To: design team
Subject: kick-off, six-axis spot-welding robot cell

A start-up wants to rent welding cells to small press shops that still weld wheel arches by hand. Its first five cells must be at work with users this year, so nothing may wait for long-lead tooling. After that we expect 60 cells a year.

The work is a pair of 1 mm steel sheets, about 700 x 510 x 210 mm when joined, welded along an upright flange that is open from above. We need 20 spots a minute, each within 1 mm of its taught place. One operator loads a pair while the robot welds another. A fresh pair must be under the gun within 6 s of the last spot. The panels must rest between 750 and 1,050 mm above the floor. The fixtures and whatever carries them get a floor area 2.4 m square.

The renter will also put other tools on the arm. It therefore carries 150 kg, with the centre of mass up to 250 mm in front of the tool flange and 150 mm off its axis, and reaches 2.2 m to the wrist centre. The three main axes must each reach 80 degrees a second. The flange follows ISO 9409-1 with a 160 mm pitch circle, eleven M12 threads and a 12 mm pin hole.

Sites offer a concrete floor, 400 V three-phase, air at 6 bar and cooling water. There is spatter and dust, so the arm must meet IP54. Cells move between sites by truck: 2,200 kg at most, without the control cabinet.

Parts and assembly should cost no more than 90,000 euros a cell, cabinet apart. The choice of processes and suppliers is open.

# The design

**What the load asks of each joint**

The load's centre lies hypot(450, 150) = 474 mm from the J5 axis, so J4 and J5 must hold 150 x 9.81 x 0.474 = 698 N m, plus some 30 for the J6 drive. J6 holds 150 x 9.81 x 0.15 = 221 N m. At full stretch the load sits up to 2.36 m from J2 and gives 3.5 kN m there. The links add an estimated 4 kN m.

**Bringing fresh panels to the gun**

With clamps round it, a panel pair needs a plate of 800 x 820 mm. A shuttle with two fixtures needs three places, 3 x 800 = 2,400 mm, which leaves no gap between the plates in the 2.4 m allowed. Two fixed fixtures fit, but the operator then stands inside the arm's reach and each side needs its own moving guard. A two-station turntable keeps loading on one side. Its plates sweep a circle of 2.12 m.

The working station's centre stands 1.64 m from J1, well inside the reach.

**Arm proportions and drives**

J2 stands 320 mm ahead of J1. The upper arm is 975 mm long, and the forearm runs 887 mm with a 200 mm offset. Reach is 320 + 975 + hypot(887, 200) = 2,204 mm. A 220 mm riser puts the shoulder 900 mm above the floor, near panel height.

A balancer would relieve J2 but adds a moving assembly. I drive J2 directly: 35 N m x 271 x 0.82 = 7,778 N m continuous, against about 7.5 kN m. That is a thin margin. The peak, 88 x 271 x 0.82 = 19.6 kN m, is there for acceleration. On bare faces the weaker of the reducer's two screw rings, twelve M16 on a 220 mm circle, would grip 12 x 130 kN x 0.12 x 0.11 m = 20.6 kN m, which is little more than that peak. J3's rings would grip 13.4 kN m against 12.98. An emergency stop asks still more, since the reducer's friction then adds to the motor's torque: 88 x 271 / 0.82 = 29.1 kN m at J2 and 75 x 211 / 0.82 = 19.3 kN m at J3. A slip could let the arm fall, so diamond-coated friction shims, 0.1 mm thick, lie under both screw rings of each reducer. At a cautious friction of 0.3 instead of 0.12 the rings grip at least 51 and 33 kN m. The sealant that keeps the reducers' oil in fills the gap inside and outside the carriers' shims, which stay dry. The shims' friction and the torque of the motors' brakes are to be tested before release.

J3 gives 30 x 211 x 0.82 = 5,191 N m, against 2.0 kN m from the load and an estimated 0.9 from forearm and wrist. J1 gives 12.3 kN m at peak. On an estimated 1,900 kg m² at full stretch it reaches its 100 degrees a second in about 0.3 s. J6 gives 4 x 121 x 0.82 = 397 N m.

J1, J2, J3 and J6 use bought cycloidal reducers with their own main bearings.

**One gear train for two joints**

Two more bought reducers would suit J4 and J5, but the cost aim speaks against them, and the forearm's centre must stay open for cables. Both joints share one three-stage spur train, 17:95, 17:85 and 17:75, or 123:1. It gives 7 x 123.3 x 0.92 = 794 N m.

Drive current is limited to 1,200 N m. The last mesh then carries 1,200 / 0.094 = 12.8 kN on teeth of module 2.5 and 31 mm width, about 550 MPa at the root. That calls for case-hardened 16MnCr5. Flanks stay as hobbed, which saves grinding. Play in the three meshes adds up to 4.8 arcmin, or 0.9 mm at the electrode caps 650 mm away. Each spot is therefore approached from one side.

J4 runs on taper rollers of 150 and 100 mm bore, and J5 on a 100 mm angular-contact bearing in each cheek.

**Castings, plate and weight**

At 60 a year, dies do not pay and would delay the first five cells. Sand patterns serve for the curved housings: ductile iron for base, turret, upper arm, elbow, forearm tube and tilt body, and aluminium A356 for the wrist housing and covers, where weight costs torque. Castings need draft, cored rooms and 3 to 6 mm of stock on the milled faces.

Flat and folded pieces are cut from sheet and plate. The riser is a welded box with 15 mm floor, 8 mm walls and 30 mm top, and its four seats are milled in one plane after welding. The fixture plates are 25 mm aluminium, about 44 kg each before cut-outs, where steel would weigh 129.

**Stopping an overrun**

J2 and J3 end on crush blocks of soft aluminium, 2 degrees beyond their ranges. J3's peak of 12.98 kN m at 0.186 m is 70 kN. On a 30 x 20 mm block with a 12 mm hole that is 143 MPa, which 5052-H32 bears unharmed. A full-speed overrun crushes the block, which is then replaced by undoing one screw. J1 has a steel pin, which can be replaced only with the turret lifted off the base. J4 to J6 rely on the controller alone.

**A gun that reaches down over the flange**

A C-gun needs a linear drive beside the tip, where the arch wall stands. A pivot gun keeps its drive above and lowers two slim arms over the flange. The drive's 750 N m at 364 mm give 2.06 kN. With 0.4 s of force in every 3 s, the steady value is 750 x sqrt(0.133) = 274 N m, under its rated 300.

The schedule is 8 kA for 0.2 s, or 2.1 kA steady. The 30 mm copper arms have a 14 mm water bore and bend at 2,000 N x 200 mm / 2,525 mm³ = 158 MPa, too much for soft copper, so they are made of CuCrZr. Insulating sleeves keep weld current out of holders, drive and robot. The gun leaves its flange adapter by eight M8 screws, so another tool can take its place.

**A table that stops in the same place**

The table turns on a slewing ring, driven at 220:1 with 7 x 220 x 0.82 = 1,263 N m. Gear play alone would shift the panels, so at each end the servo presses a dog onto a hardened button and the brake then closes.

The frame is two 80 x 60 x 5 mm rails. A 125 kg station bends them by only 9 MPa at the hub. Panels rest 859 and 934 mm above the floor on cast posts with shimmed blocks. Fourteen bought toggle clamps hold them.

**Cables, air and water**

Outside loops would hang in the spatter. The harness crosses the joints on their axes instead, through J1's centre and the hollow motors and reducers of J2 and J3, and is sleeved where it leaves the castings. In J2 and J3 the wires lie loose in a PTFE tube. Half of J3's travel, 125 degrees, over roughly 0.31 m is 400 degrees a metre, close to the 450 that 4 mm robot cable bears. J4 stops at 285 degrees each way, which over 0.64 m is 445 a metre; 300 degrees would ask some 470. The leads part at plugs behind the upper arm's hatch and under the wrist's cable cover.

Air and sensor cables rise through the table's middle to a manifold at each station. The gun takes power and water from a hose pack along the outside of the arm, which the model doesn't have.

**Building and servicing**

The table is built upward from its pedestal, then the riser is anchored. The arm is assembled and wired on a stand: base and turret, upper arm, elbow with the wrist already on its tube, harness, covers and gun. It is lowered onto the riser as one. The table motor comes out through a hatch in the pedestal.

**Check against the brief**

- Reach: met, 2,204 mm.
- Payload: to be tested at J2, whose 4 % margin rests on estimated link masses; if the weighed castings use it up, J2 needs a larger motor. J4 and J5 are to be tested too, with 794 N m against some 728. The drives of J1, J3 and J6 have enough torque by calculation.
- Speed: the motors' speeds allow 100, 90 and 90 degrees a second on J1 to J3. With 150 kg at full stretch it is to be tested, since lifting at 80 degrees a second briefly takes 7.5 kN m x 1.4 / 0.82 = 12.8 kW from J2's 7 kW motor. The maker's curve must first show 34 N m at 3,600 rpm, or a stronger motor has to go in.
- Flange: met, eleven M12 threads and a 12 mm pin hole on a 160 mm circle.
- 20 spots a minute: met for the transformer's heat, 2.1 kA against 32 kVA / 8 V x sqrt(0.5) = 2.8 kA. The gun's torque is to be tested, since 274 of 300 N m assumes 0.4 s of force and leaves out moving the jaw. So is the arm's step to the next spot in the 2.6 s left. Weld strength is to be tested, since 2 kN and 8 kA are at the low end for 1 mm sheet. More force would take a stronger gun drive.
- Spots within 1 mm: to be tested. It depends on the one-sided approach, as J4 and J5 can each add 0.9 mm of play. Should it fall short, their gears must be ground and set closer.
- Loading during welding: missed as yet. The second station is free for it, but only behind a guard, since the gun can reach that far, and the sites offer none. The controller is bought with safety-rated limits, set to keep the arm on its own side. Before release each cell must also have its own fence, a screen between the stations, and a light curtain that holds table and clamps still during loading. The model has none of these three: the fence's line, the screen's height and mounting, and the curtain's distance from the table have to be worked out.
- Exchange in 6 s: to be tested. The turn takes 3.1 s, and lifting and lowering the gun about 2 s, which leaves under 1 s for pressing the dog home and closing the brake. The screen turns with the table, so the arm must also swing out of its way and back in that time.
- Panel height: met, 859 and 934 mm.
- Floor area: met, 2.12 m across.
- Mass: to be tested with fence, screen, hose pack and weld supply. Without them it is 1,865 kg estimated. It may grow to some 1,950 kg, partly through the gun, which leaves 250 kg for them.
- Site supplies: met for the 400 V drives and the 6 bar clamps, missed as yet for the water-cooled gun. Its 500 V, 1 kHz weld supply is a bought inverter, which comes with each cell, stands beside the control cabinet and is fed from the site's 400 V. For the hose pack, the lengths, the slack at each joint and the holders have to be worked out. The concrete floor isn't yet shown to be enough: the anchors' pull under J2's 29.1 kN m emergency stop is still to be calculated.
- IP54 and cable life: to be tested.
- First five cells this year: no dies are needed; delivery times are to be tested.
- Cost: not costed, so the 90,000 euros aren't shown. Quotes for parts and assembly, fence included, must be added up before release. The shared train, hobbed flanks, sand castings and cut plate serve the cost aim.

J5 stops at 105 degrees each way. At 130 the gun's transformer would strike the arm when it is turned toward the forearm.

design.py (build123d, millimetres) builds the pieces and their assembly, and ends with product, the parts list, where each made piece names the folder of its shop programs. Its other words: bodies: what moves as one, the first standing still; joins: how the copies of a body hold; joints: a tree, each at 0 in the pose drawn; stops: copies that meet at the end of a range; couples: gears, screws, belts and cables; order: each copy with the way it comes from, and how far; show: about six seconds of the product at work; stands: false if it is held, hung or bolted down; mounted: what a wall, door or bench holds; yearly: how many are made in a year; spec: the ratings, loads, sizes and flows of such a product; drives: what moves each axis; tools: tool points with their payload; harnesses: wires and cables with their ends, holds and runs, cut to length. Part 1 of 5:

FILE: design.py
"""Spot-welding cell: a six-axis arm (150 kg, 2.2 m) with a pivot gun, and a two-station turntable."""

from collections import defaultdict
from contextlib import contextmanager
from functools import cache
from math import acos, asin, atan2, cos, degrees, dist, hypot, inf, pi, radians, sin, tan
from typing import NamedTuple

from build123d import *


# ---------------------------------------------------------------- axes and pose
RISER_H = 220
J2_X, J2_Z = 320, 680
UPPER_ARM = 975
ELBOW_OFFSET = 200
FOREARM = 887
FLANGE_X = 200
POSE = {"J1": 18, "J2": 26.5, "J3": 1, "J4": 0, "J5": 62.5, "J6": 53}
LIMITS = {"J1": (-170, 170), "J2": (-65, 140), "J3": (-180, 70), "J4": (-285, 285), "J5": (-105, 105), "J6": (-300, 300)}
GUN_LIFTED = {"J2": -1.8, "J3": -17.7, "J5": 19.5}
TABLE_X = 2185
TABLE_Y = 345

FLOOR = Location()
BASE = Pos(0, 0, RISER_H)
TURRET = BASE * Rot(0, 0, POSE["J1"])
ARM = TURRET * Pos(J2_X, 0, J2_Z) * Rot(0, POSE["J2"], 0)
ELBOW = ARM * Pos(0, 0, UPPER_ARM) * Rot(0, POSE["J3"], 0) * Pos(0, 0, ELBOW_OFFSET)  # on the J4 axis, over J3
WRIST = ELBOW * Rot(POSE["J4"], 0, 0) * Pos(FOREARM, 0, 0)
TILT = WRIST * Rot(0, POSE["J5"], 0)
TOOL = TILT * Pos(FLANGE_X, 0, 0) * Rot(POSE["J6"], 0, 0) * Rot(0, -90, 0)  # z points back into the wrist
TABLE = Pos(TABLE_X, TABLE_Y, 0)

# ---------------------------------------------------------------- shop standards
DRAFT = tan(radians(1.2))
STOCK, RIDGE, CROWN = 3, 5.8, tan(radians(0.9))  # on machined faces of castings; upright ones are crowned for draft
PRINT = 45  # how far a core stands out of its casting
LEAD_IN = 0.8
TAPER = 0.05  # a side: the 1:10 electrode taper of ISO 1089
PRESS, SLIP = 0.04, 0.1  # of large bearings, and of large spigots
PITCH = {3: 0.5, 4: 0.7, 5: 0.8, 6: 1, 8: 1.25, 10: 1.5, 12: 1.75, 16: 2, 18: 1.5, 20: 2.5, 24: 3, 25: 1.5}
CLEARANCE = {3: 3.4, 4: 4.5, 5: 5.5, 6: 6.6, 8: 9, 10: 11, 12: 13.5, 16: 17.5, 20: 22, 24: 25}
HEAD = {3: 5.5, 4: 7, 5: 8.5, 6: 10, 8: 13, 10: 16, 12: 18, 16: 24, 20: 30}  # ISO 4762
SOCKET = {3: 2.5, 4: 3, 5: 4, 6: 5, 8: 6, 10: 8, 12: 10, 16: 14, 20: 17}
CENTRE = [(0, 0)]
CUT, KEEP = Mode.SUBTRACT, Mode.INTERSECT


# ---------------------------------------------------------------- sketching
def X(x):
    """The plane across X, with (y, z) on it; it looks toward +X."""
    return Location(Plane.YZ.offset(x))


def Y(y):
    """The plane across Y, with (x, z) on it; it looks toward -Y."""
    return Location(Plane.XZ.offset(-y))


def Z(z):
    return Pos(0, 0, z)


OVER = Rot(180, 0, 0)


def circle_of(count, d, start=0.0, about=(0, 0)):
    turns = [radians(start + 360 * k / count) for k in range(count)]
    return [(about[0] + d / 2 * cos(a), about[1] + d / 2 * sin(a)) for a in turns]


def corners(x, y, about=(0, 0)):
    return [(about[0] + i * x, about[1] + j * y) for i, j in ((1, 1), (-1, 1), (-1, -1), (1, -1))]


def polygon(at, points):
    return at * Face(Wire.make_polygon([(x, y, 0) for x, y in points]))


def octagon(x, y, cut, about=(0, 0)):
    """The corners of a rectangle of 2x by 2y whose own corners are cut off."""
    quarter = [(x, y - cut), (x - cut, y), (cut - x, y), (-x, y - cut)]
    return [(about[0] + s * u, about[1] + s * v) for s in (1, -1) for u, v in quarter]


def rounded(x0, x1, y0, y1, r):
    """The four corner circles of a rounded rectangle."""
    return [(x1 - r, y1 - r, r), (x0 + r, y1 - r, r), (x0 + r, y0 + r, r), (x1 - r, y0 + r, r)]


def outline(at, circles, grow=0.0):
    """Arcs and their tangents, anticlockwise round circles (x, y, r); a negative radius is a hollow corner."""
    circles = [(x, y, r + grow) for x, y, r in circles]
    if len(circles) == 1:
        x, y, r = circles[0]
        return at * Pos(x, y) * Face(Wire.make_circle(r))
    pairs = list(zip(circles, circles[1:] + circles[:1]))
    normals = [atan2(b[1] - a[1], b[0] - a[0]) - acos((a[2] - b[2]) / dist(a[:2], b[:2])) for a, b in pairs]
    edges = []
    for k, (a, b) in enumerate(pairs):
        start, end = normals[k - 1], normals[k]
        swept = (end - start) % (2 * pi) if a[2] > 0 else -((start - end) % (2 * pi))
        points = [(c[0] + c[2] * cos(t), c[1] + c[2] * sin(t), 0) for c, t in ((a, start), (a, start + swept / 2), (a, end), (b, end))]
        edges += [Edge.make_three_point_arc(*points[:3]), Edge.make_line(*points[2:])]
    return at * Face(Wire(edges))


def layers(plane, circles, *levels, mode=Mode.ADD):
    """Lofts one outline through levels (place, growth): drafted walls and their chamfers."""
    loft([outline(plane(place), circles, grow) for place, grow in levels], ruled=True, mode=mode)


def drafted(plane, circles, root, tip, edge=0.0, mode=Mode.ADD):
    """A drafted boss or pocket, with its far edge chamfered."""
    way, slim = (1 if tip > root else -1), DRAFT * abs(tip - root)
    ends = [(tip - way * edge, -slim), (tip, -slim - edge)] if edge else [(tip, -slim)]
    layers(plane, circles, (root, 0), *ends, mode=mode)


def crown(at, half, length):
    """Gives the stock on a face a ridge along x of at, so that it draws along y."""
    eaves = RIDGE - half * CROWN
    extrude(polygon(at * X(0), [(-half, eaves), (0, RIDGE), (half, eaves), (half, 12), (-half, 12)]), length, both=True, mode=CUT)


def turned(profile, at=FLOOR, mode=Mode.ADD):
    """Revolves a half section (r, z) about the z axis of at."""
    revolve(polygon(at * Location(Plane.XZ), profile), Axis(at), mode=mode)


def ring(outer, inner, z0, z1, at=FLOOR, mode=Mode.ADD):
    turned([(inner / 2, z0), (outer / 2, z0), (outer / 2, z1), (inner / 2, z1)], at, mode)


def block(x0, x1, y0, y1, z0, z1, mode=Mode.ADD):
    extrude(polygon(Z(z0), [(x0, y0), (x1, y0), (x1, y1), (x0, y1)]), z1 - z0, dir=(0, 0, 1), mode=mode)


def hexagon(flats, z0, z1, mode=Mode.ADD):
    extrude(polygon(Z(z0), circle_of(6, flats / cos(pi / 6))), z1 - z0, mode=mode)


def blend(part, r):
    """Fillets the inside corners of a casting."""
    normals = defaultdict(list)
    for face in part.faces():
        for edge in face.edges():
            normals[edge].append(face.normal_at(edge @ 0.5))
    solid = part.solid()
    fillet([edge for edge, n in normals.items() if n[0].dot(n[-1]) < 0.7 and solid.is_inside(edge @ 0.5 + (n[0] - n[-1]) * 0.2)], r)


def stepped(start, *steps, edge=LEAD_IN, bore=False):
    """The line (r, z) of a shaft or bore of steps (diameter, up to z), with its outside edges chamfered."""
    way, line, z0 = (1 if bore else -1), [], start
    for k, (d, z1) in enumerate(steps):
        r = d / 2
        first = k == 0 or way * (steps[k - 1][0] - d) > 2 * edge
        last = k == len(steps) - 1 or way * (steps[k + 1][0] - d) > 2 * edge
        line += [(r + way * edge, z0), (r, z0 + edge)] if first and d and edge else [(r, z0)]
        line += [(r, z1 - edge), (r + way * edge, z1)] if last and d and edge else [(r, z1)]
        z0 = z1
    return line


class Round(NamedTuple):
    """A turned piece: its outside and its bore, both with z rising."""
    outside: list
    inside: list = []

    @property
    def section(self):
        return self.outside + (self.inside[::-1] or [(0, self.outside[-1][1]), (0, self.outside[0][1])])


class Teeth(NamedTuple):
    """Involute spur teeth, 20 degrees, from z0 to z1; one tooth stands on +X."""
    module: float
    count: int
    z0: float
    z1: float
    backlash: float = 0.08

    @property
    def radius(self):
        return self.module * self.count / 2

    @property
    def tip_d(self):
        return self.module * (self.count + 2)

    def face(self, z, play=0.0):
        base, root, tip = self.radius * cos(radians(20)), self.radius - 1.25 * self.module + play, self.tip_d / 2 + play
        involute = lambda r: tan(a := acos(min(base / r, 1))) - a
        half = lambda r: (pi * self.module / 2 - self.backlash + play) / (2 * self.radius) + involute(self.radius) - involute(r)
        polar = lambda r, a: (r * cos(a), r * sin(a), z)
        foot, step, edges = max(base, root), 2 * pi / self.count, []
        blend = (foot - root) / 2.2
        spans = [(foot, self.radius), (self.radius, tip)] if self.count < 40 else [(foot, tip)]
        for k in range(self.count):
            for side in (-1, 1):
                flank = lambda r: polar(r, k * step + side * half(r))
                edges += [Edge.make_three_point_arc(flank(a), flank((a + b) / 2), flank(b)) for a, b in spans]
                heel = [polar(root + rise * blend, k * step + side * (half(root) + out * blend / root)) for out, rise in ((1, 0), (0.3, 0.55), (0, 1.6))]
                edges += Wire.make_polygon([*heel, flank(foot)], close=False).edges() if blend else []
            edges.append(Edge.make_line(polar(tip, k * step - half(tip)), polar(tip, k * step + half(tip))))
            edges.append(Edge.make_line(polar(root, k * step + half(root) + blend / root), polar(root, (k + 1) * step - half(root) - blend / root)))
        return Face(Wire.combine(edges)[0])


def toothed(teeth):
    extrude(teeth.face(teeth.z0), teeth.z1 - teeth.z0, dir=(0, 0, 1))


# ---------------------------------------------------------------- machined features
class Cut(NamedTuple):
    """A face, pocket, slit, seat (a fitting bore), drill, ream, tap or taper (a 1:10 socket) at points of a plane. It is depth
    deep, and clears what stands up to over above the plane. size: a diameter, or the circles of an outline. side: -1 works from behind.
    sink: the diameter of a drilled hole's countersink; pointed: it ends in the drill's point."""
    kind: str
    size: object
    at: Location
    side: int
    depth: float
    points: list = CENTRE
    over: float = 0
    sink: float = 0
    pointed: bool = False

    @property
    def spots(self):
        return [self.at * Pos(x, y) * (FLOOR if self.side > 0 else OVER) for x, y in self.points]

    @property
    def drilled(self):
        """How deep the drill before a tap or reamer goes."""
        return self.depth + (2 * PITCH[self.size] if self.kind == "tap" else 0.6 if self.kind == "ream" else 0)


def machine(cuts):
    """Takes the listed features out of the part."""
    tools = []
    for cut in cuts:
        if isinstance(cut.size, list):
            floor = cut.at * Z(-cut.side * cut.depth)
            tools.append([Solid.extrude(outline(floor, cut.size), Plane(floor).z_dir * cut.side * (cut.depth + cut.over))])
            continue
        r = cut.size / 2
        line = [(r, cut.over), (r, -cut.depth)]
        if cut.kind == "seat":
            line[:1] = [(r + LEAD_IN, 0), (r, -LEAD_IN)]
        if cut.sink:
            line[:1] = [(cut.sink / 2, 0), (r, r - cut.sink / 2)]
        if cut.kind == "taper":
            line[1] = (r - TAPER * cut.depth, -cut.depth)
        if cut.kind in ("tap", "ream"):
            core = r - (PITCH[cut.size] / 2 if cut.kind == "tap" else 0.03)
            line += [(core, -cut.depth)] * (cut.kind == "tap") + [(core, -cut.drilled), (0, -cut.drilled - core * tan(radians(20)))]
        else:
            line.append((0, -cut.depth - cut.pointed * r * tan(radians(31))))
        section = [(0, line[0][1]), *line]
        tool = Solid.revolve(polygon(Location(Plane.XZ), section), 360, Axis.Z)
        tools.append([spot * tool for spot in cut.spots])
    for pattern in tools:
        add(pattern, mode=CUT, clean=pattern is tools[-1])


class Screws(NamedTuple):
    """A pattern of ISO 4762 screws whose heads bear on the plane at; they pass grip before their thread starts."""
    d: int
    length: int
    at: Location
    side: int
    points: list
    grip: float

    @property
    def name(self):
        return f"Screw M{self.d}x{self.length}"

    @property
    def spots(self):
        return self.holes().spots

    def within(self, frame):
        return self._replace(at=frame * self.at)

    def holes(self):
        return Cut("drill", CLEARANCE[self.d], self.at, self.side, self.grip + 1, self.points)

    def sunk(self, depth):
        return [Cut("pocket", HEAD[self.d] + 2, self.at, self.side, 0, self.points, depth), self.holes()]

    def tapped(self, through=0.0):
        depth = (through or self.length - self.grip) + 2 * PITCH[self.d]
        return Cut("tap", self.d, self.at * Z(-self.side * self.grip), self.side, depth, self.points)


def threads(*cuts):
    """The tapped holes of a bought unit, as the product lists them."""
    return [{"male": False, "d": cut.size, "pitch": PITCH[cut.size], "from": tuple(spot.position), "to": tuple((spot * Z(-cut.depth)).position)}
            for cut in cuts for spot in cut.spots]


# ---------------------------------------------------------------- servo motors (bought), inside
class Motor(NamedTuple):
    """A servo with brake and resolver. Its flange bears on z = 0 and its shaft points to -Z."""
    flats: float
    bevel: float
    flange: float
    flange_t: float
    bolt: int
    bolt_length: int
    bolt_xy: float
    spigot: float
    length: float
    box: float  # depth of the terminal box
    journal: float
    shaft: float
    reach: float  # to the shaft's end
    seat: float  # length of the pinion's seat
    key: float
    bore: float = 0  # cable liner

    @property
    def screws(self):
        return Screws(self.bolt, self.bolt_length, Z(self.flange_t), 1, corners(self.bolt_xy, self.bolt_xy), self.flange_t)

    @property
    def floor(self):
        return self.length - self.box

    @property
    def lid_screws(self):
        return Screws(5, 12, Z(self.length + GASKET_GAP + LID_T), 1, corners(self.flats / 2 - 8, self.flats / 2 - self.bevel - 4), GASKET_GAP + LID_T)

    def level(self, share):
        return round(share * self.floor)

    def seating(self, at):
        """What its housing needs: the spigot's seat and four threads."""
        return [Cut("seat", self.spigot, at, 1, SPIGOT_H + 1), self.screws.within(at).tapped()]


LARGE = Motor(180, 44, 190, 15, 12, 35, 76, 130, 226, 62, 55, 48, 68, 25, 8, 32)
LONG = LARGE._replace(length=256)
MEDIUM = Motor(120, 28, 121, 12, 8, 25, 51, 80, 185, 42, 20, 12, 55, 18, 4)
FINNED = MEDIUM._replace(length=210, box=67)
SMALL = Motor(90, 24, 92, 8, 6, 20, 37, 60, 130, 0, 17, 12, 40, 18, 4)
SPIGOT_H, LID_T = 9, 3
GASKET_T, GASKET_GAP = 1.5, 1.2
CORD = 3  # O-rings, squeezed by a fifth
GROOVE = 0.8 * CORD
GLAND_D, TRUNK_GLAND, BOX_WALL = 28, 36, 5
# A hollow motor's fixed steel liner runs on past its shaft, into a lip seal in the reducer's cable tube: that seal turns only as fast as the joint.
LINER_D, LINER_GAP, LINER_NOSE = LARGE.bore + 3, 3, 13
TUBE_SEAL, CABLE_TUBE_D, INPUT_BORE = (LINER_D, 47, 7), 53, 57
# The harness touches no metal there: a PTFE tube lines motor and reducer, and ends in an acetal bell mouth.
GUIDE_D, GUIDE_BORE, MOUTH_D, MOUTH_SEAT, MOUTH_R, GLAND_L = LARGE.bore - 0.2, 28, 56, 14, 10, 8
BELL_MOUTH = Round(stepped(0, (MOUTH_D + 0.1, MOUTH_SEAT)), stepped(0, (GUIDE_BORE, MOUTH_SEAT), edge=0))
MOTOR_SOCKETS = {m: ((-x, y, z), (x, y, z)) for m, x, y, z in
                 ((LARGE, 16, -72, 200), (LONG, 16, -72, 230), (MEDIUM, 11, -43, 164), (FINNED, 11, -43, 164), (SMALL, 10, -30, 168))}


def port(motor, angle, z):
    """Where a gland sits in the terminal box's wall; z points out."""
    half = motor.flats / 2
    reach = half if angle % 90 == 0 else (2 * half - motor.bevel) / hypot(1, 1)
    return Z(z) * Rot(0, 0, angle) * Pos(reach, 0) * Rot(0, 90, 0)


J1_PORTS = [port(LARGE, 90, 182)]
J2_PORTS = [port(LONG, 90, 238), port(LONG, 45, 214)]
J3_PORTS = [port(LARGE, 45, 202), port(LARGE, 135, 202)]
MEDIUM_PORTS = [port(MEDIUM, 90, 164)]


def ring_groove(d, z):
    ring(d + 2, d - 2 * GROOVE, z - 2, z + 2, mode=CUT)


def motor_case(m, ports, nose=0):
    half = m.flats / 2
    with BuildPart() as case:
        extrude(outline(Z(0), rounded(-m.flange / 2, m.flange / 2, -m.flange / 2, m.flange / 2, 12)), m.flange_t)
        extrude(polygon(Z(0), octagon(half, half, m.bevel)), m.length)
        for z in range(m.flange_t + 8, m.length - 8, 12) if m == FINNED else ():
            ring(2 * m.flats, m.flats + (6 if z < m.floor - 8 else 9), z, z + 6, mode=CUT)
        if m in (LARGE, LONG):  # fluted corners, and the seam under the terminal box
            for x, y in m.screws.points:
                ring(44, 0, m.flange_t, m.floor - 10, Pos(x, y), CUT)
            rim, inside = (polygon(Z(m.floor - 5), octagon(half - sunk, half - sunk, m.bevel)) for sunk in (-1, 1))
            extrude(rim - inside, 2, mode=CUT)
        turned(Round(stepped(-SPIGOT_H, (m.spigot - SLIP, 1))).section)
        ring_groove(m.spigot, -SPIGOT_H / 2)
        machine([m.screws.holes()])
        turned(Round(stepped(-SPIGOT_H, (m.journal + 1, m.level(0.02)), (m.journal + 25, m.level(0.12)), (m.flats - 16, m.level(0.76)),
                             (m.journal + 25, m.level(0.93)), edge=0)).section, mode=CUT)
        if m.box:
            extrude(polygon(Z(m.floor), octagon(half - BOX_WALL, half - BOX_WALL, m.bevel - 3)), m.box, mode=CUT)
            for x, y in m.lid_screws.points:
                ring(13, 0, m.floor, m.length, Pos(x, y))
            machine([m.lid_screws.tapped(), *(Cut("drill", GLAND_D, at, 1, BOX_WALL + 1) for at in ports)])
        for x, y, z in MOTOR_SOCKETS[m]:
            block(x - 9, x + 9, y - 13, y, m.floor - 1, z + 9)
        if m.bore:
            turned(Round(stepped(-m.reach - nose, (LINER_D, m.floor - 1))).section)
            ring(m.bore, 0, -m.reach - nose, m.floor, mode=CUT)
        if not m.box:
            machine([J6_CLIP.screw.within(J6_CLIP_AT).tapped()])
    return case.part


def shaft_thread(m):
    return PINION_SCREW.within(Z(-m.reach)).tapped()


def motor_rotor(m):
    with BuildPart() as rotor:
        turned(Round(stepped(-m.reach, (m.shaft, m.seat - m.reach), (m.journal, m.level(0.18)), (0.55 * m.flats, m.level(0.56)),
                             (m.journal, m.level(0.92)), edge=0.5)).section)
        block(0, m.shaft / 2 + 0.35 * m.key, -m.key / 2, m.key / 2, 2 - m.reach, m.seat - m.reach - 2)
        if m.bore:
            ring(LINER_D + 2, 0, -m.reach, m.floor, mode=CUT)
        else:
            machine([shaft_thread(m)])
    return rotor.part


def motor_ring(m, outer, inner, low, high):
    with BuildPart() as part:
        ring(outer, inner, m.level(low), m.level(high))
    return part.part


def make_motor_stator(m):
    return motor_ring(m, m.flats - 16, 0.55 * m.flats + 1.5, 0.14, 0.6)


def make_motor_brake(m):
    return motor_ring(m, m.flats - 16, m.journal + 0.5, 0.63, 0.76)


def make_motor_resolver(m):
    return motor_ring(m, m.journal + 25, m.journal + 0.6, 0.86, 0.92)


def make_motor_bearing(m):
    return motor_ring(m, m.journal + 25, m.journal + 0.04, 0.02, 0.11)


def make_motor_lid(m, t=LID_T):
    with BuildPart() as lid:
        extrude(polygon(Z(0), octagon(m.flats / 2, m.flats / 2, m.bevel)), t)
        machine([m.lid_screws.within(Z(-m.length)).holes()])
    return lid.part


class Clip(NamedTuple):
    """A cable clamp on a foot, drawn shut. The bundle runs along X, at its height."""
    bundle: float
    height: float

    @property
    def screw(self):
        return Screws(5, 10, Z(CLIP_FOOT), 1, [(0, self.bundle / 2 + 9)], CLIP_FOOT)


CLIP_FOOT = 4
TRUNK_CLIP, WRIST_CLIP, J6_CLIP = Clip(24, 44), Clip(9, 17), Clip(9, 38)
J6_CLIP_AT = Pos(0, 26, SMALL.length) * Rot(0, 0, 90)


def make_clip(clip):
    r = clip.bundle / 2 + 3
    with BuildPart() as part:
        extrude(outline(X(-5), [(0, clip.height, r), (0, 4, 4)]), 10)
        block(-6, 6, -5, r + 13, 0, CLIP_FOOT)
        turned(Round(stepped(-5, (clip.bundle, 5), bore=True)).section, Z(clip.height) * X(0), CUT)
        machine([clip.screw.holes()])
    return part.part


def make_gland(bundle, outer=GLAND_D):
    """A slit rubber gland, which its hole squeezes onto the bundle."""
    with BuildPart() as gland:
        turned(Round(stepped(-GLAND_L, (outer + (outer - bundle) / 8, 0), (outer + 5, 2), edge=0.5), stepped(-GLAND_L, (bundle, 2), bore=True)).section)
    return gland.part


# ---------------------------------------------------------------- gears
class Wheel(NamedTuple):
    """A plain gear with a keyed bore."""
    teeth: Teeth
    bore: float
    key: float

    @property
    def blank(self):
        t = self.teeth
        return Round(stepped(t.z0, (t.tip_d, t.z1), edge=0), stepped(t.z0, (self.bore, t.z1), edge=0.5, bore=True))

    @property
    def keyway(self):
        return self.bore / 2 + 0.45 * self.key


LARGE_PINION = Wheel(Teeth(2.5, 30, 0, LARGE.seat), LARGE.shaft - 0.04, LARGE.key)
SMALL_PINION = Wheel(Teeth(1.5, 17, 0, MEDIUM.seat, 0.04), MEDIUM.shaft - 0.01, MEDIUM.key)  # 160 C open its bore by 0.019
PINION_WASHER = (16, 4.3, 1.5)
PINION_SCREW = Screws(4, 10, Z(-PINION_WASHER[2]), -1, CENTRE, PINION_WASHER[2])  # in the motor shaft's DIN 332 centre hole
CENTRE_GEAR = Teeth(2.5, 118, 132, 157)

# The three-stage train that J4 and J5 share; z = 0 is the floor of its oil chamber.
# Nothing is set: the shafts stand at fixed centres, in seats that are bored in one set-up with the cover's dowel holes.
# The meshes have 0.08, 0.1 and 0.1 mm of play; run-out from the quench (0.1) and the centres (0.02) take 0.05 of it at the tightest place.
# That is 4.8 arcmin at the joint, so each spot is approached from one side. The flanks stay as hobbed, where a gear grinder would finish them
TRAIN_WALL, TRAIN_ROOM, END_FLOAT, TOOTH_PLAY = 26, 48, 0.3, 0.05
FIRST_WHEEL = Wheel(Teeth(1.5, 95, 12, 27, 0.04), 20, 6)
SECOND_PINION = Teeth(2, 17, 27, 47, TOOTH_PLAY)
SECOND_WHEEL = Wheel(Teeth(2, 85, 34, 47, TOOTH_PLAY), 30, 8)
THIRD_PINION = Teeth(2.5, 17, 1, 34, TOOTH_PLAY)
OUTPUT_TEETH = Teeth(2.5, 75, 2, 33, TOOTH_PLAY)
FIRST_BEARING, SECOND_BEARING = (15, 35, 11), (20, 42, 12)  # bore, outside, width
FIRST_SHAFT = Round(stepped(-11, (15.01, 0), (20.03, 27), (SECOND_PINION.tip_d, 47), (19, 48), (15.01, 59), edge=0.5))
SECOND_SHAFT = Round(stepped(-12, (20.01, 0), (26, 1), (THIRD_PINION.tip_d, 34), (30.06, 48), (20.01, 60), edge=0.5))
KEY_LENGTH, KEY_HEIGHT = {6: 14, 8: 12}, {6: 6, 8: 7}  # DIN 6885
HUB_D, HUB_PILOT, SLEEVE_D = 100, 62, 45
HUB_SHIM = (108, HUB_D + 0.4, 1)  # picked by thickness, it sets the preload of a pair of bearings
OUTPUT_WHEEL = Round(stepped(-TRAIN_WALL - 3, (HUB_PILOT - 0.03, -TRAIN_WALL), (HUB_D + PRESS, HUB_SHIM[2]), (HUB_SHIM[0], OUTPUT_TEETH.z0),
                             (OUTPUT_TEETH.tip_d, OUTPUT_TEETH.z1), edge=0.5), stepped(-TRAIN_WALL - 3, (SLEEVE_D, OUTPUT_TEETH.z1), bore=True))
HUB_SCREWS = Screws(10, 55, Z(17), 1, circle_of(10, 80, 18), 17 + TRAIN_WALL)
OUTPUT_WHEEL_CUTS = HUB_SCREWS.sunk(OUTPUT_TEETH.z1 - 17)
SPANS = (SMALL_PINION.teeth.radius + FIRST_WHEEL.teeth.radius, SECOND_PINION.radius + SECOND_WHEEL.teeth.radius,
         THIRD_PINION.radius + OUTPUT_TEETH.radius)


def train(*headings):
    """Centres of the output, the second and the first shaft and the motor, each at a heading from the one before."""
    centres = [(0, 0)]
    for span, heading in zip(SPANS[::-1], headings):
        centres += circle_of(1, 2 * span, heading, centres[-1])
    return centres


def make_wheel(wheel):
    with BuildPart() as gear:
        toothed(wheel.teeth)
        turned(Round(wheel.blank.inside).section, mode=CUT)
        block(0, wheel.keyway, -wheel.key / 2, wheel.key / 2, wheel.teeth.z0, wheel.teeth.z1, CUT)
    return gear.part


def cut_teeth(teeth):
    """Takes the gaps between the teeth out of a turned blank."""
    rim = Wire.make_circle(teeth.tip_d / 2 + 2, Plane.XY.offset(teeth.z0))
    extrude(Face(rim, [teeth.face(teeth.z0, -0.01).outer_wire()]), teeth.z1 - teeth.z0, dir=(0, 0, 1), mode=CUT)


def key_outline(wheel):
    middle, run = (wheel.teeth.z0 + wheel.teeth.z1) / 2, (KEY_LENGTH[wheel.key] - wheel.key) / 2
    return [(0, middle - run, wheel.key / 2), (0, middle + run, wheel.key / 2)]


def keyseat(wheel):
    return Cut("pocket", key_outline(wheel), X(wheel.bore / 2), 1, (KEY_HEIGHT[wheel.key] + 1) / 2, over=1)


def make_pinion_shaft(shaft, teeth, wheel):
    with BuildPart() as part:
        turned(shaft.section)
        cut_teeth(teeth)
        machine([keyseat(wheel)])
    return part.part


def make_key(wheel):
    with BuildPart() as key:
        extrude(outline(X(wheel.bore / 2 - keyseat(wheel).depth), key_outline(wheel)), KEY_HEIGHT[wheel.key])
    return key.part


def make_output_wheel():
    with BuildPart() as wheel:
        turned(OUTPUT_WHEEL.section)
        machine(OUTPUT_WHEEL_CUTS)
        cut_teeth(OUTPUT_TEETH)
    return wheel.part


def shaft_seats(at, side, centres, end_float=0.0):
    """Blind seats for the bearings of the two pinion shafts, relieved under their inner rings."""
    cuts = []
    for (_, outside, width), centre in zip((SECOND_BEARING, FIRST_BEARING), centres[1:3]):
        depth = width + end_float
        cuts += [Cut("seat", outside, at, side, depth, [centre]), Cut("pocket", outside - 6, at * Z(-side * depth), side, 0.7, [centre])]
    return cuts


def make_bearing_ring(size, inner):
    bore, outside, width = size
    lip = 0.32 * (outside - bore)
    with BuildPart() as part:
        ring(*((bore + lip, bore) if inner else (outside, bore + lip + 0.06)), 0, width)
    return part.part


def make_lip_seal(size):
    shaft, outside, width = (size[0] / 2 - 0.4, size[1] / 2 + 0.25, size[2])  # as free, before lip and rim are squeezed
    with BuildPart() as seal:
        turned([(outside, 0), (outside, width), (outside - 2, width), (outside - 2, 2), (shaft + 2.5, 2), (shaft + 2, width - 1),
                (shaft, width - 1), (shaft, width - 2), (shaft + 1, 0)])
    return seal.part


def make_sealing_cap(bore):
    with BuildPart() as cap:
        turned(Round(stepped(0, (bore + 0.9, 7), edge=0.5)).section)
        ring(bore - 3.4, 0, 0, 5, mode=CUT)
    return cap.part


def make_bell_mouth():
    with BuildPart() as mouth:
        turned(BELL_MOUTH.section)
        fillet(mouth.edges().filter_by(GeomType.CIRCLE).group_by(Axis.Z)[0].sort_by(SortBy.RADIUS)[0], MOUTH_R)
    return mouth.part


def make_guide_tube(m, flange_z):
    """It is pressed into the carrier down to the bell mouth, turns in the motor's liner, and ends just under the gland."""
    return make_sleeve(GUIDE_D, GUIDE_BORE, flange_z + m.floor - GLAND_L - 1 - MOUTH_SEAT + PILOT_H)


def make_face_ring(bore, cord):
    with BuildPart() as seal:
        Torus((bore + cord) / 2, cord / 2)
    return seal.part


def make_o_ring(bore):
    """The ring that seals a bore of this size from a groove in the spigot."""
    with BuildPart() as seal:
        Torus(bore / 2 - GROOVE + CORD / 2, CORD / 2)
    return seal.part


# ---------------------------------------------------------------- cycloidal reducers (bought), inside
class Reducer(NamedTuple):
    """z = 0 is the carrier's face, and the motor lies toward +Z."""
    case: tuple  # where it starts, then steps (diameter, up to z)
    carrier: float
    length: float
    pilot: float
    seal: tuple
    input: tuple  # diameter, from z, to z
    case_screws: Screws
    carrier_screws: Screws

    @property
    def spigot(self):
        return self.case[-1][0]

    @property
    def o_ring_z(self):
        return self.case[-2][1] + 7

    @property
    def bearing(self):
        return self.carrier + 0.04, self.carrier + 14, round(self.length / 7)

    @property
    def bearing_z(self):
        return self.case[0] + self.seal[2] + 2, min(self.length, self.case[-1][1]) - self.bearing[2] - 2


PILOT_H = 6
J1_REDUCER = Reducer((3, (380, 60), (460, 85), (360, 100)), 300, 122, 120, (300, 330, 12), (100, 70, CENTRE_GEAR.z0),
                     Screws(16, 45, Z(60), -1, circle_of(24, 410, 7.5), 25), Screws(16, 60, Z(-36), -1, circle_of(12, 230, 15), 36))
J2_REDUCER = Reducer((2, (370, 92), (320, 137)), 290, 137, 140, (290, 320, 12), (100, 60, 137),
                     Screws(12, 75, Z(149), 1, circle_of(16, 346, 11.25), 57), Screws(16, 140, Z(120), 1, circle_of(12, 220, 15), 120))  # on bare faces they would grip 23.1 and 20.5 kN m
J3_REDUCER = Reducer((2, (264, 25), (304, 58), (256, 110)), 226, 110, 110, (226, 250, 12), (100, 30, 108),
                     Screws(10, 40, Z(36), -1, circle_of(24, 280, -30)[:17], 22), Screws(12, 110, Z(94), 1, circle_of(18, 180, 10), 94))  # on bare faces each ring would grip 13.4 kN m
J6_REDUCER = Reducer((4, (154, 29), (126, 71)), 100, 50, 40, (100, 120, 8), (44, 20, 50),
                     Screws(6, 30, Z(11), -1, circle_of(16, 140, 11.25), 18), Screws(10, 30, Z(-14), -1, circle_of(8, 72, 22.5), 14))  # they grip 2.2 and 1.65 kN m


# Diamond-coated friction shims lie under the screw rings of J2 and J3: outside, bore, screws.
# Those of the carriers leave room on both sides for the sealant, and stay dry.
GRIP_T = 0.1
GRIP_SHIMS = {"J2 case shim": (370, 322, J2_REDUCER.case_screws), "J2 carrier shim": (264, 176, J2_REDUCER.carrier_screws),
              "J3 case shim": (304, 258, J3_REDUCER.case_screws), "J3 carrier shim": (206, 154, J3_REDUCER.carrier_screws)}


def make_grip_shim(name):
    outer, inner, screws = GRIP_SHIMS[name]
    return finished(make_sleeve(outer, inner, GRIP_T), [], [Cut("drill", CLEARANCE[screws.d], Z(GRIP_T), 1, 1, screws.points, 1)])


def reducer_case(r, cuts):
    start, *steps = r.case
    with BuildPart() as case:
        turned(Round(stepped(start, *steps[:-1], (r.spigot - SLIP, steps[-1][1]))).section)
        ring(r.carrier + 1, 0, 0, r.length + 1, mode=CUT)
        ring(r.seal[1], 0, 0, start + r.seal[2], mode=CUT)
        for z in r.bearing_z:
            ring(r.bearing[1], 0, z, z + r.bearing[2], mode=CUT)
        ring_groove(r.spigot, r.o_ring_z)
        machine(cuts)
    return case.part


def cable_tube_cuts(top):
    """The seats of lip seal and bell mouth, and the room for the motor's liner."""
    return [Cut("seat", TUBE_SEAL[1], Z(top), 1, TUBE_SEAL[2]), Cut("pocket", LINER_D + 1, Z(top), 1, LINER_NOSE - LINER_GAP + 1),
            Cut("seat", MOUTH_D, Z(-PILOT_H), -1, MOUTH_SEAT)]


def hollow_carrier(r, sunk, shaft_end):
    top = shaft_end - LINER_GAP
    return reducer_carrier(r, [*r.carrier_screws.sunk(sunk), *cable_tube_cuts(top)], (CABLE_TUBE_D, GUIDE_D - 0.08, top))


def reducer_carrier(r, cuts, tube=None):
    """tube: outside, bore and height of the sealed cable tube."""
    with BuildPart() as carrier:
        turned(Round(stepped(-PILOT_H, (r.pilot - SLIP, 0), (r.carrier, r.length))).section)
        ring(r.input[0] + 0.06, 0, r.input[1] - 0.1, r.length, mode=CUT)
        ring(r.input[0] + 6.5, 0, r.input[1] - 0.1, r.input[1] + 6.1, mode=CUT)
        if tube:
            ring(tube[0], 0, 0, tube[2])
            turned(Round(stepped(-PILOT_H, tube[1:], edge=2, bore=True)).section, mode=CUT)
        machine(cuts)
    return carrier.part


def reducer_input(r, bore, pinion=None, pinion_z=0):
    """The input shaft: a toothed socket for the motor's pinion, or the centre gear that it meshes with."""
    d, z0, z1 = r.input
    with BuildPart() as shaft:
        ring(d, bore, z0, z1)
        ring(d + 6, bore, z0, z0 + 6)
        if pinion:
            extrude(pinion.teeth.face(pinion_z - 1, 0.08), z1, dir=(0, 0, 1), mode=CUT)
            ring(pinion.teeth.tip_d - 3.4 * pinion.teeth.module, 0, pinion_z - (1 if bore else 7), z1, mode=CUT)
        else:
            toothed(CENTRE_GEAR)
            ring(bore, 0, z0, CENTRE_GEAR.z1, mode=CUT)
    return shaft.part


def make_main_bearing(r):
    with BuildPart() as bearing:
        ring(r.bearing[1], r.bearing[0], 0, r.bearing[2])
    return bearing.part


# ---------------------------------------------------------------- fasteners
# Socket screws from M8 up, and the M6 of the J6 reducer's case (15 N m), are of class 12.9; the other small ones, and those in the aluminium and copper of gun and fixtures, are 8.8.
# All but those of lids and covers are set with thread locker
# Oil-side faces without a ring (gear covers, hubs, reducers' carriers) are closed with anaerobic flange sealant
def make_screw(d, length):
    with BuildPart() as screw:
        turned([(0, -length), (d / 2 - 0.4, -length), (d / 2, 0.4 - length), (d / 2, 0), (HEAD[d] / 2, 0), (HEAD[d] / 2, 0.9 * d),
                (HEAD[d] / 2 - 0.09 * d, d), (0, d)])
        extrude(polygon(Z(0.45 * d), circle_of(6, SOCKET[d] / cos(pi / 6))), d, mode=CUT)
    return screw.part


def make_pinion_screw():
    with BuildPart() as screw:
        with Locations(Z(-2.75)):
            Sphere(5.2)
        ring(7.6, 0, 0, 2.2, mode=KEEP)
        turned(Round(stepped(-PINION_SCREW.length, (PINION_SCREW.d, 1), edge=0.4)).section)
        hexagon(2.5, 0.9, 3, CUT)
    return screw.part


PLUG_D, PLUG_L = 18, 12  # ISO 9974


def plug_holes(spots, depth):
    """Oil holes; z of each spot points out."""
    return [cut for at in spots for cut in (Cut("pocket", 32, at, 1, 0, over=9), Cut("tap", PLUG_D, at, 1, depth))]


def make_oil_plug():
    with BuildPart() as plug:
        turned(Round(stepped(-PLUG_L, (PLUG_D, 0), (24, 5), edge=0.5)).section)
        extrude(polygon(Z(-3), circle_of(6, 9.2)), 8, mode=CUT)
    return plug.part


def make_small_plug():
    with BuildPart() as plug:
        turned(Round(stepped(-8, (8, 0), edge=0.4)).section)
        hexagon(4, -4, 0, CUT)
    return plug.part


def datums(*spots):
    """Gauge seats; z of each spot points out. A bridge gauge drops into those of two links when their joint stands at zero."""
    return [Cut("ream", 6, at, 1, 9) for at in spots]


BUFFER_L, BUFFER_W, BUFFER_T, OVERRUN = 30, 20, 25, 2  # a buffer meets its lug so many degrees beyond the range
BUFFER_SCREW = Screws(6, 16, Z(5), 1, CENTRE, 5)
# A buffer is a crush block of soft aluminium. It bears 90 kN unharmed, over the drives' peak (J3 70 kN on one, J2 83 kN on two),
# and takes 1.1 kJ of an overrun in 8 mm, after which it is replaced.
BUFFER_CUTS = BUFFER_SCREW.sunk(BUFFER_T - BUFFER_SCREW.grip)


class Stop(NamedTuple):
    """A block on the upper arm's inner face, with buffers on both its ends. Its frame lies in the block's top, on the joint's axis, with x along the arm."""
    at: Location
    inner: float
    buffers: int
    half: float  # degrees to the buffers' faces

    @property
    def outer(self):
        return self.inner + self.buffers * BUFFER_L

    def seat(self, side, r):
        return Rot(0, 0, side * self.half) * Pos(r, -side * BUFFER_T, -BUFFER_W / 2 - 2) * Rot(-90 * side, 0, 0)

    @property
    def spots(self):
        return [self.at * self.seat(side, self.inner + (k + 0.5) * BUFFER_L) for side in (1, -1) for k in range(self.buffers)]

    def lug(self, about, start, end):
        """The outline of a lug on the other link, between two headings from its z toward its x."""
        corner = lambda r, heading, side: (*circle_of(1, 2 * r, 90 - heading + side * degrees(asin(4 / r)), about)[0], 4)
        inner, outer = self.inner + 4.2, self.outer - 3.8
        return [corner(outer, end, 1), (*about, self.outer), corner(outer, start, -1), corner(inner, start, -1), (*about, -self.inner), corner(inner, end, 1)]

    def meets(self, joint):
        """The headings, from the block's at zero, of the two lugs' faces."""
        return [limit + side * (self.half + OVERRUN) for side, limit in zip((-1, 1), LIMITS[joint])]


J2_STOP = Stop(Pos(0, -90, 0) * Rot(-90, 0, -90), 205, 2, 25)
J3_STOP = Stop(Pos(0, -137, UPPER_ARM) * Rot(-90, 0, 90), 171, 1, 28)


def stop_block(stop):
    side = [tuple(stop.seat(1, r).position)[:2] for r in (stop.outer, stop.inner)]
    half = [*circle_of(1, 2 * stop.outer, 10), *side]
    with BuildPart() as part:
        extrude(polygon(stop.at, [(stop.outer, 0), *half, (side[1][0] - 2, 0), *((x, -y) for x, y in half[::-1])]), -34)
        crown(stop.at * Z(-RIDGE - 0.1), 110, stop.outer + 5)
    return part.part


def make_buffer(cuts=BUFFER_CUTS):
    with BuildPart() as buffer:
        block(-BUFFER_L / 2, BUFFER_L / 2, -BUFFER_W / 2, BUFFER_W / 2, 0, BUFFER_T)
        machine(cuts)
    return buffer.part


def make_dowel(d, length):
    with BuildPart() as pin:
        turned(Round(stepped(0, (d, length), edge=0.1 * d)).section)
    return pin.part


def make_diamond_pin(d, length):
    """Its upper half bears on two narrow lands across Y, and lets the pitch along X be out by 0.25."""
    with BuildPart() as pin:
        turned(Round(stepped(0, (d + 0.02, length / 2 - 1), (d - 0.06, length), edge=0.1 * d)).section)
        for side in (1, -1):
            relief = [(side * x * d, y * d) for x, y in ((0.02, 0.6), (0.35, 0), (0.02, -0.6), (0.6, -0.6), (0.6, 0.6))]
            extrude(polygon(Z(length / 2 - 1), relief), length, dir=(0, 0, 1), mode=CUT)
    return pin.part


# ---------------------------------------------------------------- riser
RISER_X, RISER_L, RISER_CUT = -30, 900, 52
RISER_W = 860
RISER_WALL, RISER_TOP, RISER_FLOOR = 8, 30, 15
FEET = corners(277, 300)
FOOT_T, FOOT_BOLT, FOOT_WASHER = 48, 80, (44, 25, 4)
FOOT_SCREWS = Screws(24, FOOT_BOLT, Z(FOOT_T), 1, FEET, FOOT_T)
FOOT_DOWELS = [(x, y - 45 * side) for (x, y), side in zip(FEET[::2], (1, -1))]
FOOT_SEAT = 2  # the four seats are milled into one plane after welding
RISER_SEATS = Pos(-RISER_X, 0, RISER_TOP - FOOT_SEAT)
RISER_TOP_CUTS = [Cut("pocket", 150, RISER_SEATS, 1, 0, FEET, FOOT_SEAT), FOOT_SCREWS.within(RISER_SEATS).tapped(RISER_TOP), Cut("ream", 16, RISER_SEATS, 1, RISER_TOP, FOOT_DOWELS)]
RISER_ANCHORS = [(x, side * y) for x, y in ((390, 110), (30, 365), (-390, 290)) for side in (1, -1)]  # reached through the top plate, beside the base


def bent(points, r):
    """The circles that round the corners of an anticlockwise polygon."""
    circles = []
    for before, at, after in zip(points[-1:] + points, points, points[1:] + points[:1]):
        a, b = (Vector(*before) - Vector(*at)).normalized(), (Vector(*after) - Vector(*at)).normalized()
        centre = Vector(*at) + (a + b) * r / abs(a.cross(b).Z)
        circles.append((centre.X, centre.Y, r if a.cross(b).Z < 0 else -r))
    return circles


def strip(at, path, t, r):
    """The section of sheet that lies to the left of a path, bent at its corners to the inner radius r."""
    ways = [(Vector(*b) - Vector(*a)).normalized() for a, b in zip(path, path[1:])]
    lefts = [Vector(-w.Y, w.X) for w in ways]
    edges, ends = [], []
    for lift in (0, t):
        here = Vector(*path[0]) + lefts[0] * lift
        ends.append(here)
        for corner, a, b in zip(path[1:], lefts, lefts[1:]):
            reach = r + t if a.cross(b).Z > 0 else -r
            centre = Vector(*corner) + (a + b) * reach / (1 + a.dot(b))
            arc = [centre + n * (lift - reach) for n in (a, (a + b).normalized(), b)]
            edges += [Edge.make_line(here, arc[0]), Edge.make_three_point_arc(*arc)]
            here = arc[2]
        ends.append(Vector(*path[-1]) + lefts[-1] * lift)
        edges.append(Edge.make_line(here, ends[-1]))
    return at * Face(Wire.combine(edges + [Edge.make_line(ends[0], ends[2]), Edge.make_line(ends[1], ends[3])])[0])


RISER_PLAN = octagon(RISER_L / 2, RISER_W / 2, RISER_CUT)
RISER_BEND = 10
RISER_OUTLINE = bent(RISER_PLAN, RISER_BEND + RISER_WALL)
RISER_WALL_PATH = [(RISER_L / 2, 0), *RISER_PLAN[:4], (-RISER_L / 2, 0)]
RISER_WALL_H = RISER_H + FOOT_SEAT - RISER_TOP - RISER_FLOOR


def riser_plate(t, window, hole):
    with BuildPart() as plate:
        extrude(outline(Z(0), RISER_OUTLINE), t)
        Cylinder(window / 2, 3 * t, mode=CUT)
        with Locations(*RISER_ANCHORS):
            Cylinder(hole / 2, 3 * t, mode=CUT)
    return plate.part


def riser_top_blank():
    return riser_plate(RISER_TOP, 420, 56)


def make_riser_top():
    return finished(riser_top_blank(), [], RISER_TOP_CUTS)


def make_riser_floor():
    return riser_plate(RISER_FLOOR, 640, 26)


def make_riser_wall():
    with BuildPart() as wall:
        extrude(strip(Z(0), RISER_WALL_PATH, RISER_WALL, RISER_BEND), RISER_WALL_H, dir=(0, 0, 1))
    return wall.part


# ---------------------------------------------------------------- base and connector box
BASE_Z, BASE_TOP, J1_Z = 15, 195, 240
BASE_R, BASE_WALL, BASE_REAR = 290, 20, -378
STOP_R, J1_DATUM_Y = 284, -50
BOX_T, BOX_FLOOR_T = 4, 6
BOX_REAR, BOX_HALF = -580, 170
BOX_FLOOR_Z, BOX_TOP = BASE_Z + 2, BASE_TOP + 6
BOX_BOTTOM = BOX_FLOOR_Z - BOX_FLOOR_T
BOX_PATH = [(BASE_REAR - 2, BOX_HALF + 48), (-428, BOX_HALF), (BOX_REAR, BOX_HALF), (BOX_REAR, -BOX_HALF), (-428, -BOX_HALF), (BASE_REAR - 2, -BOX_HALF - 48)]
PILLARS = [(BOX_REAR + 22, s * (BOX_HALF - 22)) for s in (1, -1)]
BOX_FLOOR_SCREWS = Screws(6, 16, Z(BOX_BOTTOM), -1, [(x, s * 128) for x in (-355, -275) for s in (1, -1)], BOX_FLOOR_T)
BOX_LID_SCREWS = Screws(6, 12, Z(BOX_TOP + LID_T), 1, [(-358, 110), (-358, -110)], LID_T)
TOE = [(230, 110, 20), (350, 215, 25), (350, 355, 25), (200, 355, 25), (110, 230, 20)]
RIBS = [((215, 135), (350, 216), (295, 183)), ((140, 215), (198, 350), (169, 282.5))]  # root, tip at the foot, tip at the top
BASE_CUTS = [
    Cut("face", 170, Z(0), -1, 0, FEET, STOCK + 1),
    Cut("face", rounded(-400, -200, -160, 160, 12), Z(BOX_FLOOR_Z), -1, 0, over=3),
    Cut("face", 268, Z(J1_Z - J1_REDUCER.carrier_screws.grip), -1, 0, over=STOCK + 1),
    BOX_FLOOR_SCREWS.tapped(),
    Cut("face", 400, Z(J1_Z), 1, 0, over=26),
    Cut("seat", J1_REDUCER.pilot, Z(J1_Z), 1, 8),
    Cut("drill", CLEARANCE[16], Z(J1_Z), 1, 38, J1_REDUCER.carrier_screws.points),
    Cut("face", rounded(-395, -334, -150, 150, 12), Z(BOX_TOP), 1, 0, over=STOCK + 1),
    BOX_LID_SCREWS.tapped(),
    Cut("pocket", 56, Z(FOOT_T), 1, 0, FEET, 4),
    FOOT_SCREWS.holes(),
    Cut("ream", 16.02, Z(0), -1, FOOT_T + 3, FOOT_DOWELS),
    *datums(X(-183) * Pos(J1_DATUM_Y, 222) * OVER),
]


@cache
def base_skin():
    with BuildPart() as base:
        turned([(0, BASE_Z), (BASE_R, BASE_Z), (BASE_R - 6, BASE_TOP - 13), (BASE_R - 16, BASE_TOP), (198, BASE_TOP), (192, BASE_TOP + 5),
                (186, J1_Z + STOCK), (0, J1_Z + STOCK)])
        drafted(Z, rounded(BASE_REAR, -170, -215, 215, 20), BASE_Z, BASE_TOP, 10)
        layers(Z, rounded(BASE_REAR + 22, -266, -223, 223, 14), (FOOT_T - 4, 0), (155, -2.3), (172, -12.5))  # panels on the sides
        drafted(Z, rounded(BASE_REAR + 6, -340, -135, 135, 12), BASE_TOP - 14, BOX_TOP + STOCK)
        drafted(Z, [(44 - STOP_R, 0, 12), (-STOP_R, 0, 31), (-STOP_R - 32, 0, 12), (-STOP_R, 0, 31)], BASE_TOP - 16, 260, 3)  # J1 stop lug
        for turn in (side + step for side in (-90, 0, 90) for step in (-18, 0, 18)):  # ribs on the shoulder
            drafted(lambda z: Rot(0, 0, turn) * Z(z), rounded(BASE_R - 30, BASE_R - 8, -22, 22, 4), BASE_TOP - 16, BASE_TOP - 1, 2)
        for x, y in FEET:
            i, j = x // abs(x), y // abs(y)
            drafted(Z, [(i * u, j * v, r) for u, v, r in TOE][::i * j], BASE_Z, FOOT_T + 2, 3)
            drafted(Z, [(x, y, 70)], BASE_Z, -STOCK)
            for root, foot, top in RIBS[i < 0:]:
                loft([outline(Z(z), [(i * root[0], j * root[1], r), (i * end[0], j * end[1], r)])
                      for z, end, r in ((FOOT_T - 4, foot, 17), (BASE_TOP - 12, top, 14), (BASE_TOP - 3, top, 6))], ruled=True)
    return base.part

@cache
def base_core():
    inner, roof, under = BASE_R - BASE_WALL, BASE_TOP - 22, J1_Z - J1_REDUCER.carrier_screws.grip - STOCK
    with BuildPart() as core:
        turned([(0, -PRINT), (inner - 3, -PRINT), (inner, BASE_Z), (inner - 6, roof - 12), (inner - 18, roof), (165, roof), (140, under),
                (55, under), (52, J1_Z + PRINT), (0, J1_Z + PRINT)])
        layers(Z, rounded(BASE_REAR - PRINT, -180, -110, 110, 16), (-PRINT, -2), (BASE_Z, 0), (roof - 10, -4), (roof - 2, -12))  # cable tunnel
        layers(Z, rounded(BASE_REAR + 22, -160, -192, 192, 24), (BASE_Z + 26, -8), (BASE_Z + 34, 0), (roof - 12, -2), (roof - 4, -10))
    return core.part


def finished(skin, cores, cuts):
    """A casting or blank, less its cores, with its machined features."""
    with BuildPart() as part:
        add(skin)
        for core in cores:
            add(core, mode=CUT)
        machine(cuts)
    return part.part


def make_base():
    return finished(base_skin(), [base_core()], BASE_CUTS)


BOARD_L, BOARD_W, BOARD_T, BOARD_HOLE, STANDOFF = 120, 90, 1.6, 3.2, 15
BRAKE_AMPS = {1: 0.6, 2: 0.6, 3: 0.6, 4: 0.4, 5: 0.4, 6: 0.3}
BOARD_SCREWS = Screws(3, 6, Z(BOARD_T), 1, corners(BOARD_L / 2 - 5, BOARD_W / 2 - 5), BOARD_T)
MEASURING_BOARD, BRAKE_BOARD = (Pos(-480, y, BOX_BOTTOM + STANDOFF) for y in (-105, 105))
STANDOFFS = [tuple((board * spot).position)[:2] for board in (MEASURING_BOARD, BRAKE_BOARD) for spot in BOARD_SCREWS.spots]
TRUNK_CLIPS = [Pos(x, 0, BOX_FLOOR_Z) for x in (-260, -130)]
BATTERY = Pos(-515, -32, BOX_FLOOR_Z) * Rot(0, 0, 180)
BATTERY_SCREWS = Screws(5, 10, Z(CLIP_FOOT), 1, [(-36, 0), (36, 0)], CLIP_FOOT)
EARTH_SCREW = Screws(5, 8, Z(BOX_FLOOR_Z + 2), 1, [(-460, 20), (-403, -125)], 2)  # for earth and screens, each over a ring terminal and its toothed washer
FLOOR_FITTINGS = [TRUNK_CLIP.screw.within(at) for at in TRUNK_CLIPS] + [BATTERY_SCREWS.within(BATTERY), EARTH_SCREW]
BOX_FLOOR_CUTS = [Cut("drill", 4.2, Z(BOX_FLOOR_Z), 1, BOX_FLOOR_T + 1, STANDOFFS), *(screws.tapped(BOX_FLOOR_T) for screws in FLOOR_FITTINGS)]
PILLAR_SCREWS = [screws._replace(points=PILLARS) for screws in (BOX_FLOOR_SCREWS, BOX_LID_SCREWS)]
PILLAR_L, PILLAR_FLATS = BOX_TOP - BOX_FLOOR_Z, 14
PILLAR_CUTS = [Cut("tap", 6, Z(side * PILLAR_L / 2), side, 16) for side in (1, -1)]
POWER_SOCKET, SIGNAL_SOCKET, KEYPAD = (Pos(BOX_REAR, y, 105) * X(0) * OVER for y in (0, -105, 105))  # z points out
POWER_SCREWS = Screws(4, 8, Z(4), 1, corners(28, 44), 4)
KEYPAD_OUTLINE, KEYPAD_T, BUTTON_D = rounded(-43, 43, -21, 21, 5), 7, 14
BUTTONS = [(x, y) for x in (-20, 0, 20) for y in (-10, 10)]
BUTTON_GUARD_T = 12  # each brake button lies 10.5 down a well of its own, where only a fingertip reaches it
KEYPAD_SCREWS = Screws(4, 25, Z(KEYPAD_T + BUTTON_GUARD_T), 1, [(-35, 0), (35, 0)], KEYPAD_T + BUTTON_GUARD_T)
SOCKET_D = 25
BOX_WALL_CUTS = [POWER_SCREWS.within(POWER_SOCKET).tapped(BOX_T), KEYPAD_SCREWS.within(KEYPAD).tapped(BOX_T)]
FOAM_T, FOAM_GAP = 4, 2.7  # the lid's gasket, free and fitted
BOX_FRONT = X(BASE_REAR - 2) * Pos(0, BOX_FLOOR_Z) * OVER  # z points into the box
BOX_GLAND = Pos(0, -TRUNK_CLIP.height, BOX_T)


def box_floor_blank():
    tongue = [(BASE_REAR - 2, -150), (-255, -150), (-215, -50), (-82, -50)]
    with BuildPart() as floor:
        extrude(polygon(Z(BOX_BOTTOM), BOX_PATH + tongue + [(x, -y) for x, y in tongue[::-1]]), BOX_FLOOR_T)
        machine([BOX_FLOOR_SCREWS.holes(), PILLAR_SCREWS[0].holes()])
    return floor.part


def box_wall_blank():
    with BuildPart() as wall:
        extrude(strip(Z(BOX_FLOOR_Z), BOX_PATH, BOX_T, BOX_T), PILLAR_L - FOAM_GAP, dir=(0, 0, 1))
        machine([Cut("pocket", rounded(-21, 21, -37, 37, 3), POWER_SOCKET, 1, BOX_T), Cut("pocket", SOCKET_D + 0.3, SIGNAL_SOCKET, 1, BOX_T),
                 Cut("pocket", rounded(-16, 16, -8, 8, 3), KEYPAD, 1, BOX_T)])
    return wall.part


def make_box_floor():
    return finished(box_floor_blank(), [], BOX_FLOOR_CUTS)


def make_box_wall():
    return finished(box_wall_blank(), [], BOX_WALL_CUTS)


def make_box_lid():
    side = [(-342, BOX_HALF + 50), (-382, BOX_HALF + 50), (-430, BOX_HALF + 2), (-620, BOX_HALF + 2)]
    with BuildPart() as lid:
        extrude(outline(Z(BOX_TOP), bent(side + [(x, -y) for x, y in side[::-1]], 8)), LID_T)
        machine([BOX_LID_SCREWS.holes(), PILLAR_SCREWS[1].holes()])
    return lid.part


def make_box_front():
    half = BOX_PATH[0][1] - BOX_T * (1 + hypot(1, 1))
    with BuildPart() as front:
        block(-half, half, FOAM_GAP - PILLAR_L, 0, 0, BOX_T)
        machine([Cut("pocket", TRUNK_GLAND, BOX_GLAND, 1, BOX_T)])
    return front.part


def make_box_gasket():
    with BuildPart() as gasket:
        with BuildSketch():
            Polygon(*BOX_PATH, align=None)
            offset(amount=-10, kind=Kind.INTERSECTION, mode=CUT)
        extrude(amount=FOAM_T)
    return gasket.part


def make_keypad():
    with BuildPart() as keypad:
        drafted(Z, KEYPAD_OUTLINE, 0, KEYPAD_T, 1)
        extrude(outline(Z(-10), rounded(-15, 15, -7, 7, 3)), 10)
        with BuildSketch(Plane.XY.offset(KEYPAD_T)):
            with Locations(*BUTTONS):
                Circle(BUTTON_D / 2)
        extrude(amount=1.5)
        machine([KEYPAD_SCREWS.holes()])
    return keypad.part


def make_button_guard():
    with BuildPart() as guard:
        extrude(outline(Z(KEYPAD_T), KEYPAD_OUTLINE), BUTTON_GUARD_T)
        machine([Cut("pocket", BUTTON_D + 2, KEYPAD_SCREWS.at, 1, BUTTON_GUARD_T, BUTTONS), KEYPAD_SCREWS.holes()])
    return guard.part


def make_box_pillar():
    with BuildPart() as pillar:
        with BuildSketch():
            RegularPolygon(PILLAR_FLATS / 2, 6, major_radius=False)
        extrude(amount=PILLAR_L / 2, both=True)
        machine(PILLAR_CUTS)
    return pillar.part


def make_power_socket():
    with BuildPart() as socket:
        extrude(outline(Z(0), rounded(-34, 34, -51, 51, 5)), 4)
        extrude(outline(Z(-14), rounded(-20, 20, -36, 36, 3)), 14)
        extrude(outline(Z(4), rounded(-23, 23, -50, 50, 5)), 30)
        extrude(outline(Z(20), rounded(-19, 19, -42, 42, 3)), 14, mode=CUT)
        for side in (1, -1):  # locking lugs
            extrude(outline(X(23 * side), rounded(-18, 18, 6, 16, 4)), 5 * side)
        machine([POWER_SCREWS.holes()])
    return socket.part


def make_round_socket(size):
    """Each kind of circuit has its own size of plug: M23 for a motor, M17 for a resolver, M12 for data."""
    with BuildPart() as socket:
        turned(Round(stepped(-22, (SOCKET_D, 0), (32, 3), (size, 8), edge=0.5)).section)
        ring(size - 4, 0, -4, 8, mode=CUT)
    return socket.part


def make_socket_nut():
    with BuildPart() as nut:
        extrude(polygon(Z(0), circle_of(6, 35)), 4)
        ring(SOCKET_D, 0, 0, 4, mode=CUT)
    return nut.part


def make_board():
    with BuildPart() as board:
        with BuildSketch():
            Rectangle(BOARD_L, BOARD_W)
            with Locations(*BOARD_SCREWS.points):
                Circle(BOARD_HOLE / 2, mode=CUT)
        extrude(amount=BOARD_T)
    return board.part


def make_battery():
    with BuildPart() as pack:
        extrude(outline(X(-27), rounded(-16, 16, 0, 17, 6)), 54)
        block(-43, 43, -8, 8, 0, CLIP_FOOT)
        machine([BATTERY_SCREWS.holes()])
    return pack.part


def make_sleeve(outer, inner, length):
    with BuildPart() as sleeve:
        ring(outer, inner, 0, length)
    return sleeve.part


def make_foot_bolt():
    with BuildPart() as bolt:
        extrude(polygon(Z(0), circle_of(6, 41.6)), 15)
        turned([(0, 0), (18, 0), (21, 2.3), (21, 12.7), (18, 15), (0, 15)], mode=KEEP)
        turned(Round(stepped(-FOOT_BOLT, (24, 1), edge=0.6)).section)
    return bolt.part


# ---------------------------------------------------------------- turret
TURRET_Z, SKIRT_Z, DECK_Z = J1_Z + 85, 365, 440
CHEEK_R, CHEEK_NEAR, CHEEK_FAR, GUSSET_Y = 209, -85, 50, -70
J2_FACE, J2_MOTOR_Y = -112, 70
J2_LINER = J2_MOTOR_Y - J2_FACE - LONG.reach
J1_MOTOR_X = -LARGE_PINION.teeth.radius - CENTRE_GEAR.radius
J1_MOTOR = Pos(J1_MOTOR_X, 0, DECK_Z) * Rot(0, 0, -90)
ACROSS = Rot(-90, 0, 0)  # z along +Y, x along X, y down
J2_GEAR = Pos(J2_X, J2_FACE, J2_Z) * ACROSS
J2_MOTOR = Pos(J2_X, J2_MOTOR_Y, J2_Z) * ACROSS * Rot(0, 0, 90)
CHEEK = [(J2_X, J2_Z, CHEEK_R), (116, 660, 24), (116, SKIRT_Z + 21, 24), (325, SKIRT_Z + 67, 70), (462, 420, -60)]
DECK_SEAL = (70, 90, 10)
GUARD = [(-58, -20, 30), (24, -10, 40), (-4, 185, 84)]
GUARD_H, GUARD_WALL = 204, 3
GUARD_FOOT, WASHER = 4, (12, 6.4, 1.6)
GUARD_SCREWS = Screws(6, 16, Z(DECK_Z + GUARD_FOOT + WASHER[2]), 1, [(-55, 236), (42, -26)], GUARD_FOOT + WASHER[2])
MAST_T, MAST_H = 3, 45
MAST_PATH = [(-28, MAST_H), (52, MAST_H), (52, 0), (95, 0)]
MAST_SCREWS = Screws(6, 16, Z(MAST_T), 1, [(-16, 80), (16, 80)], MAST_T)
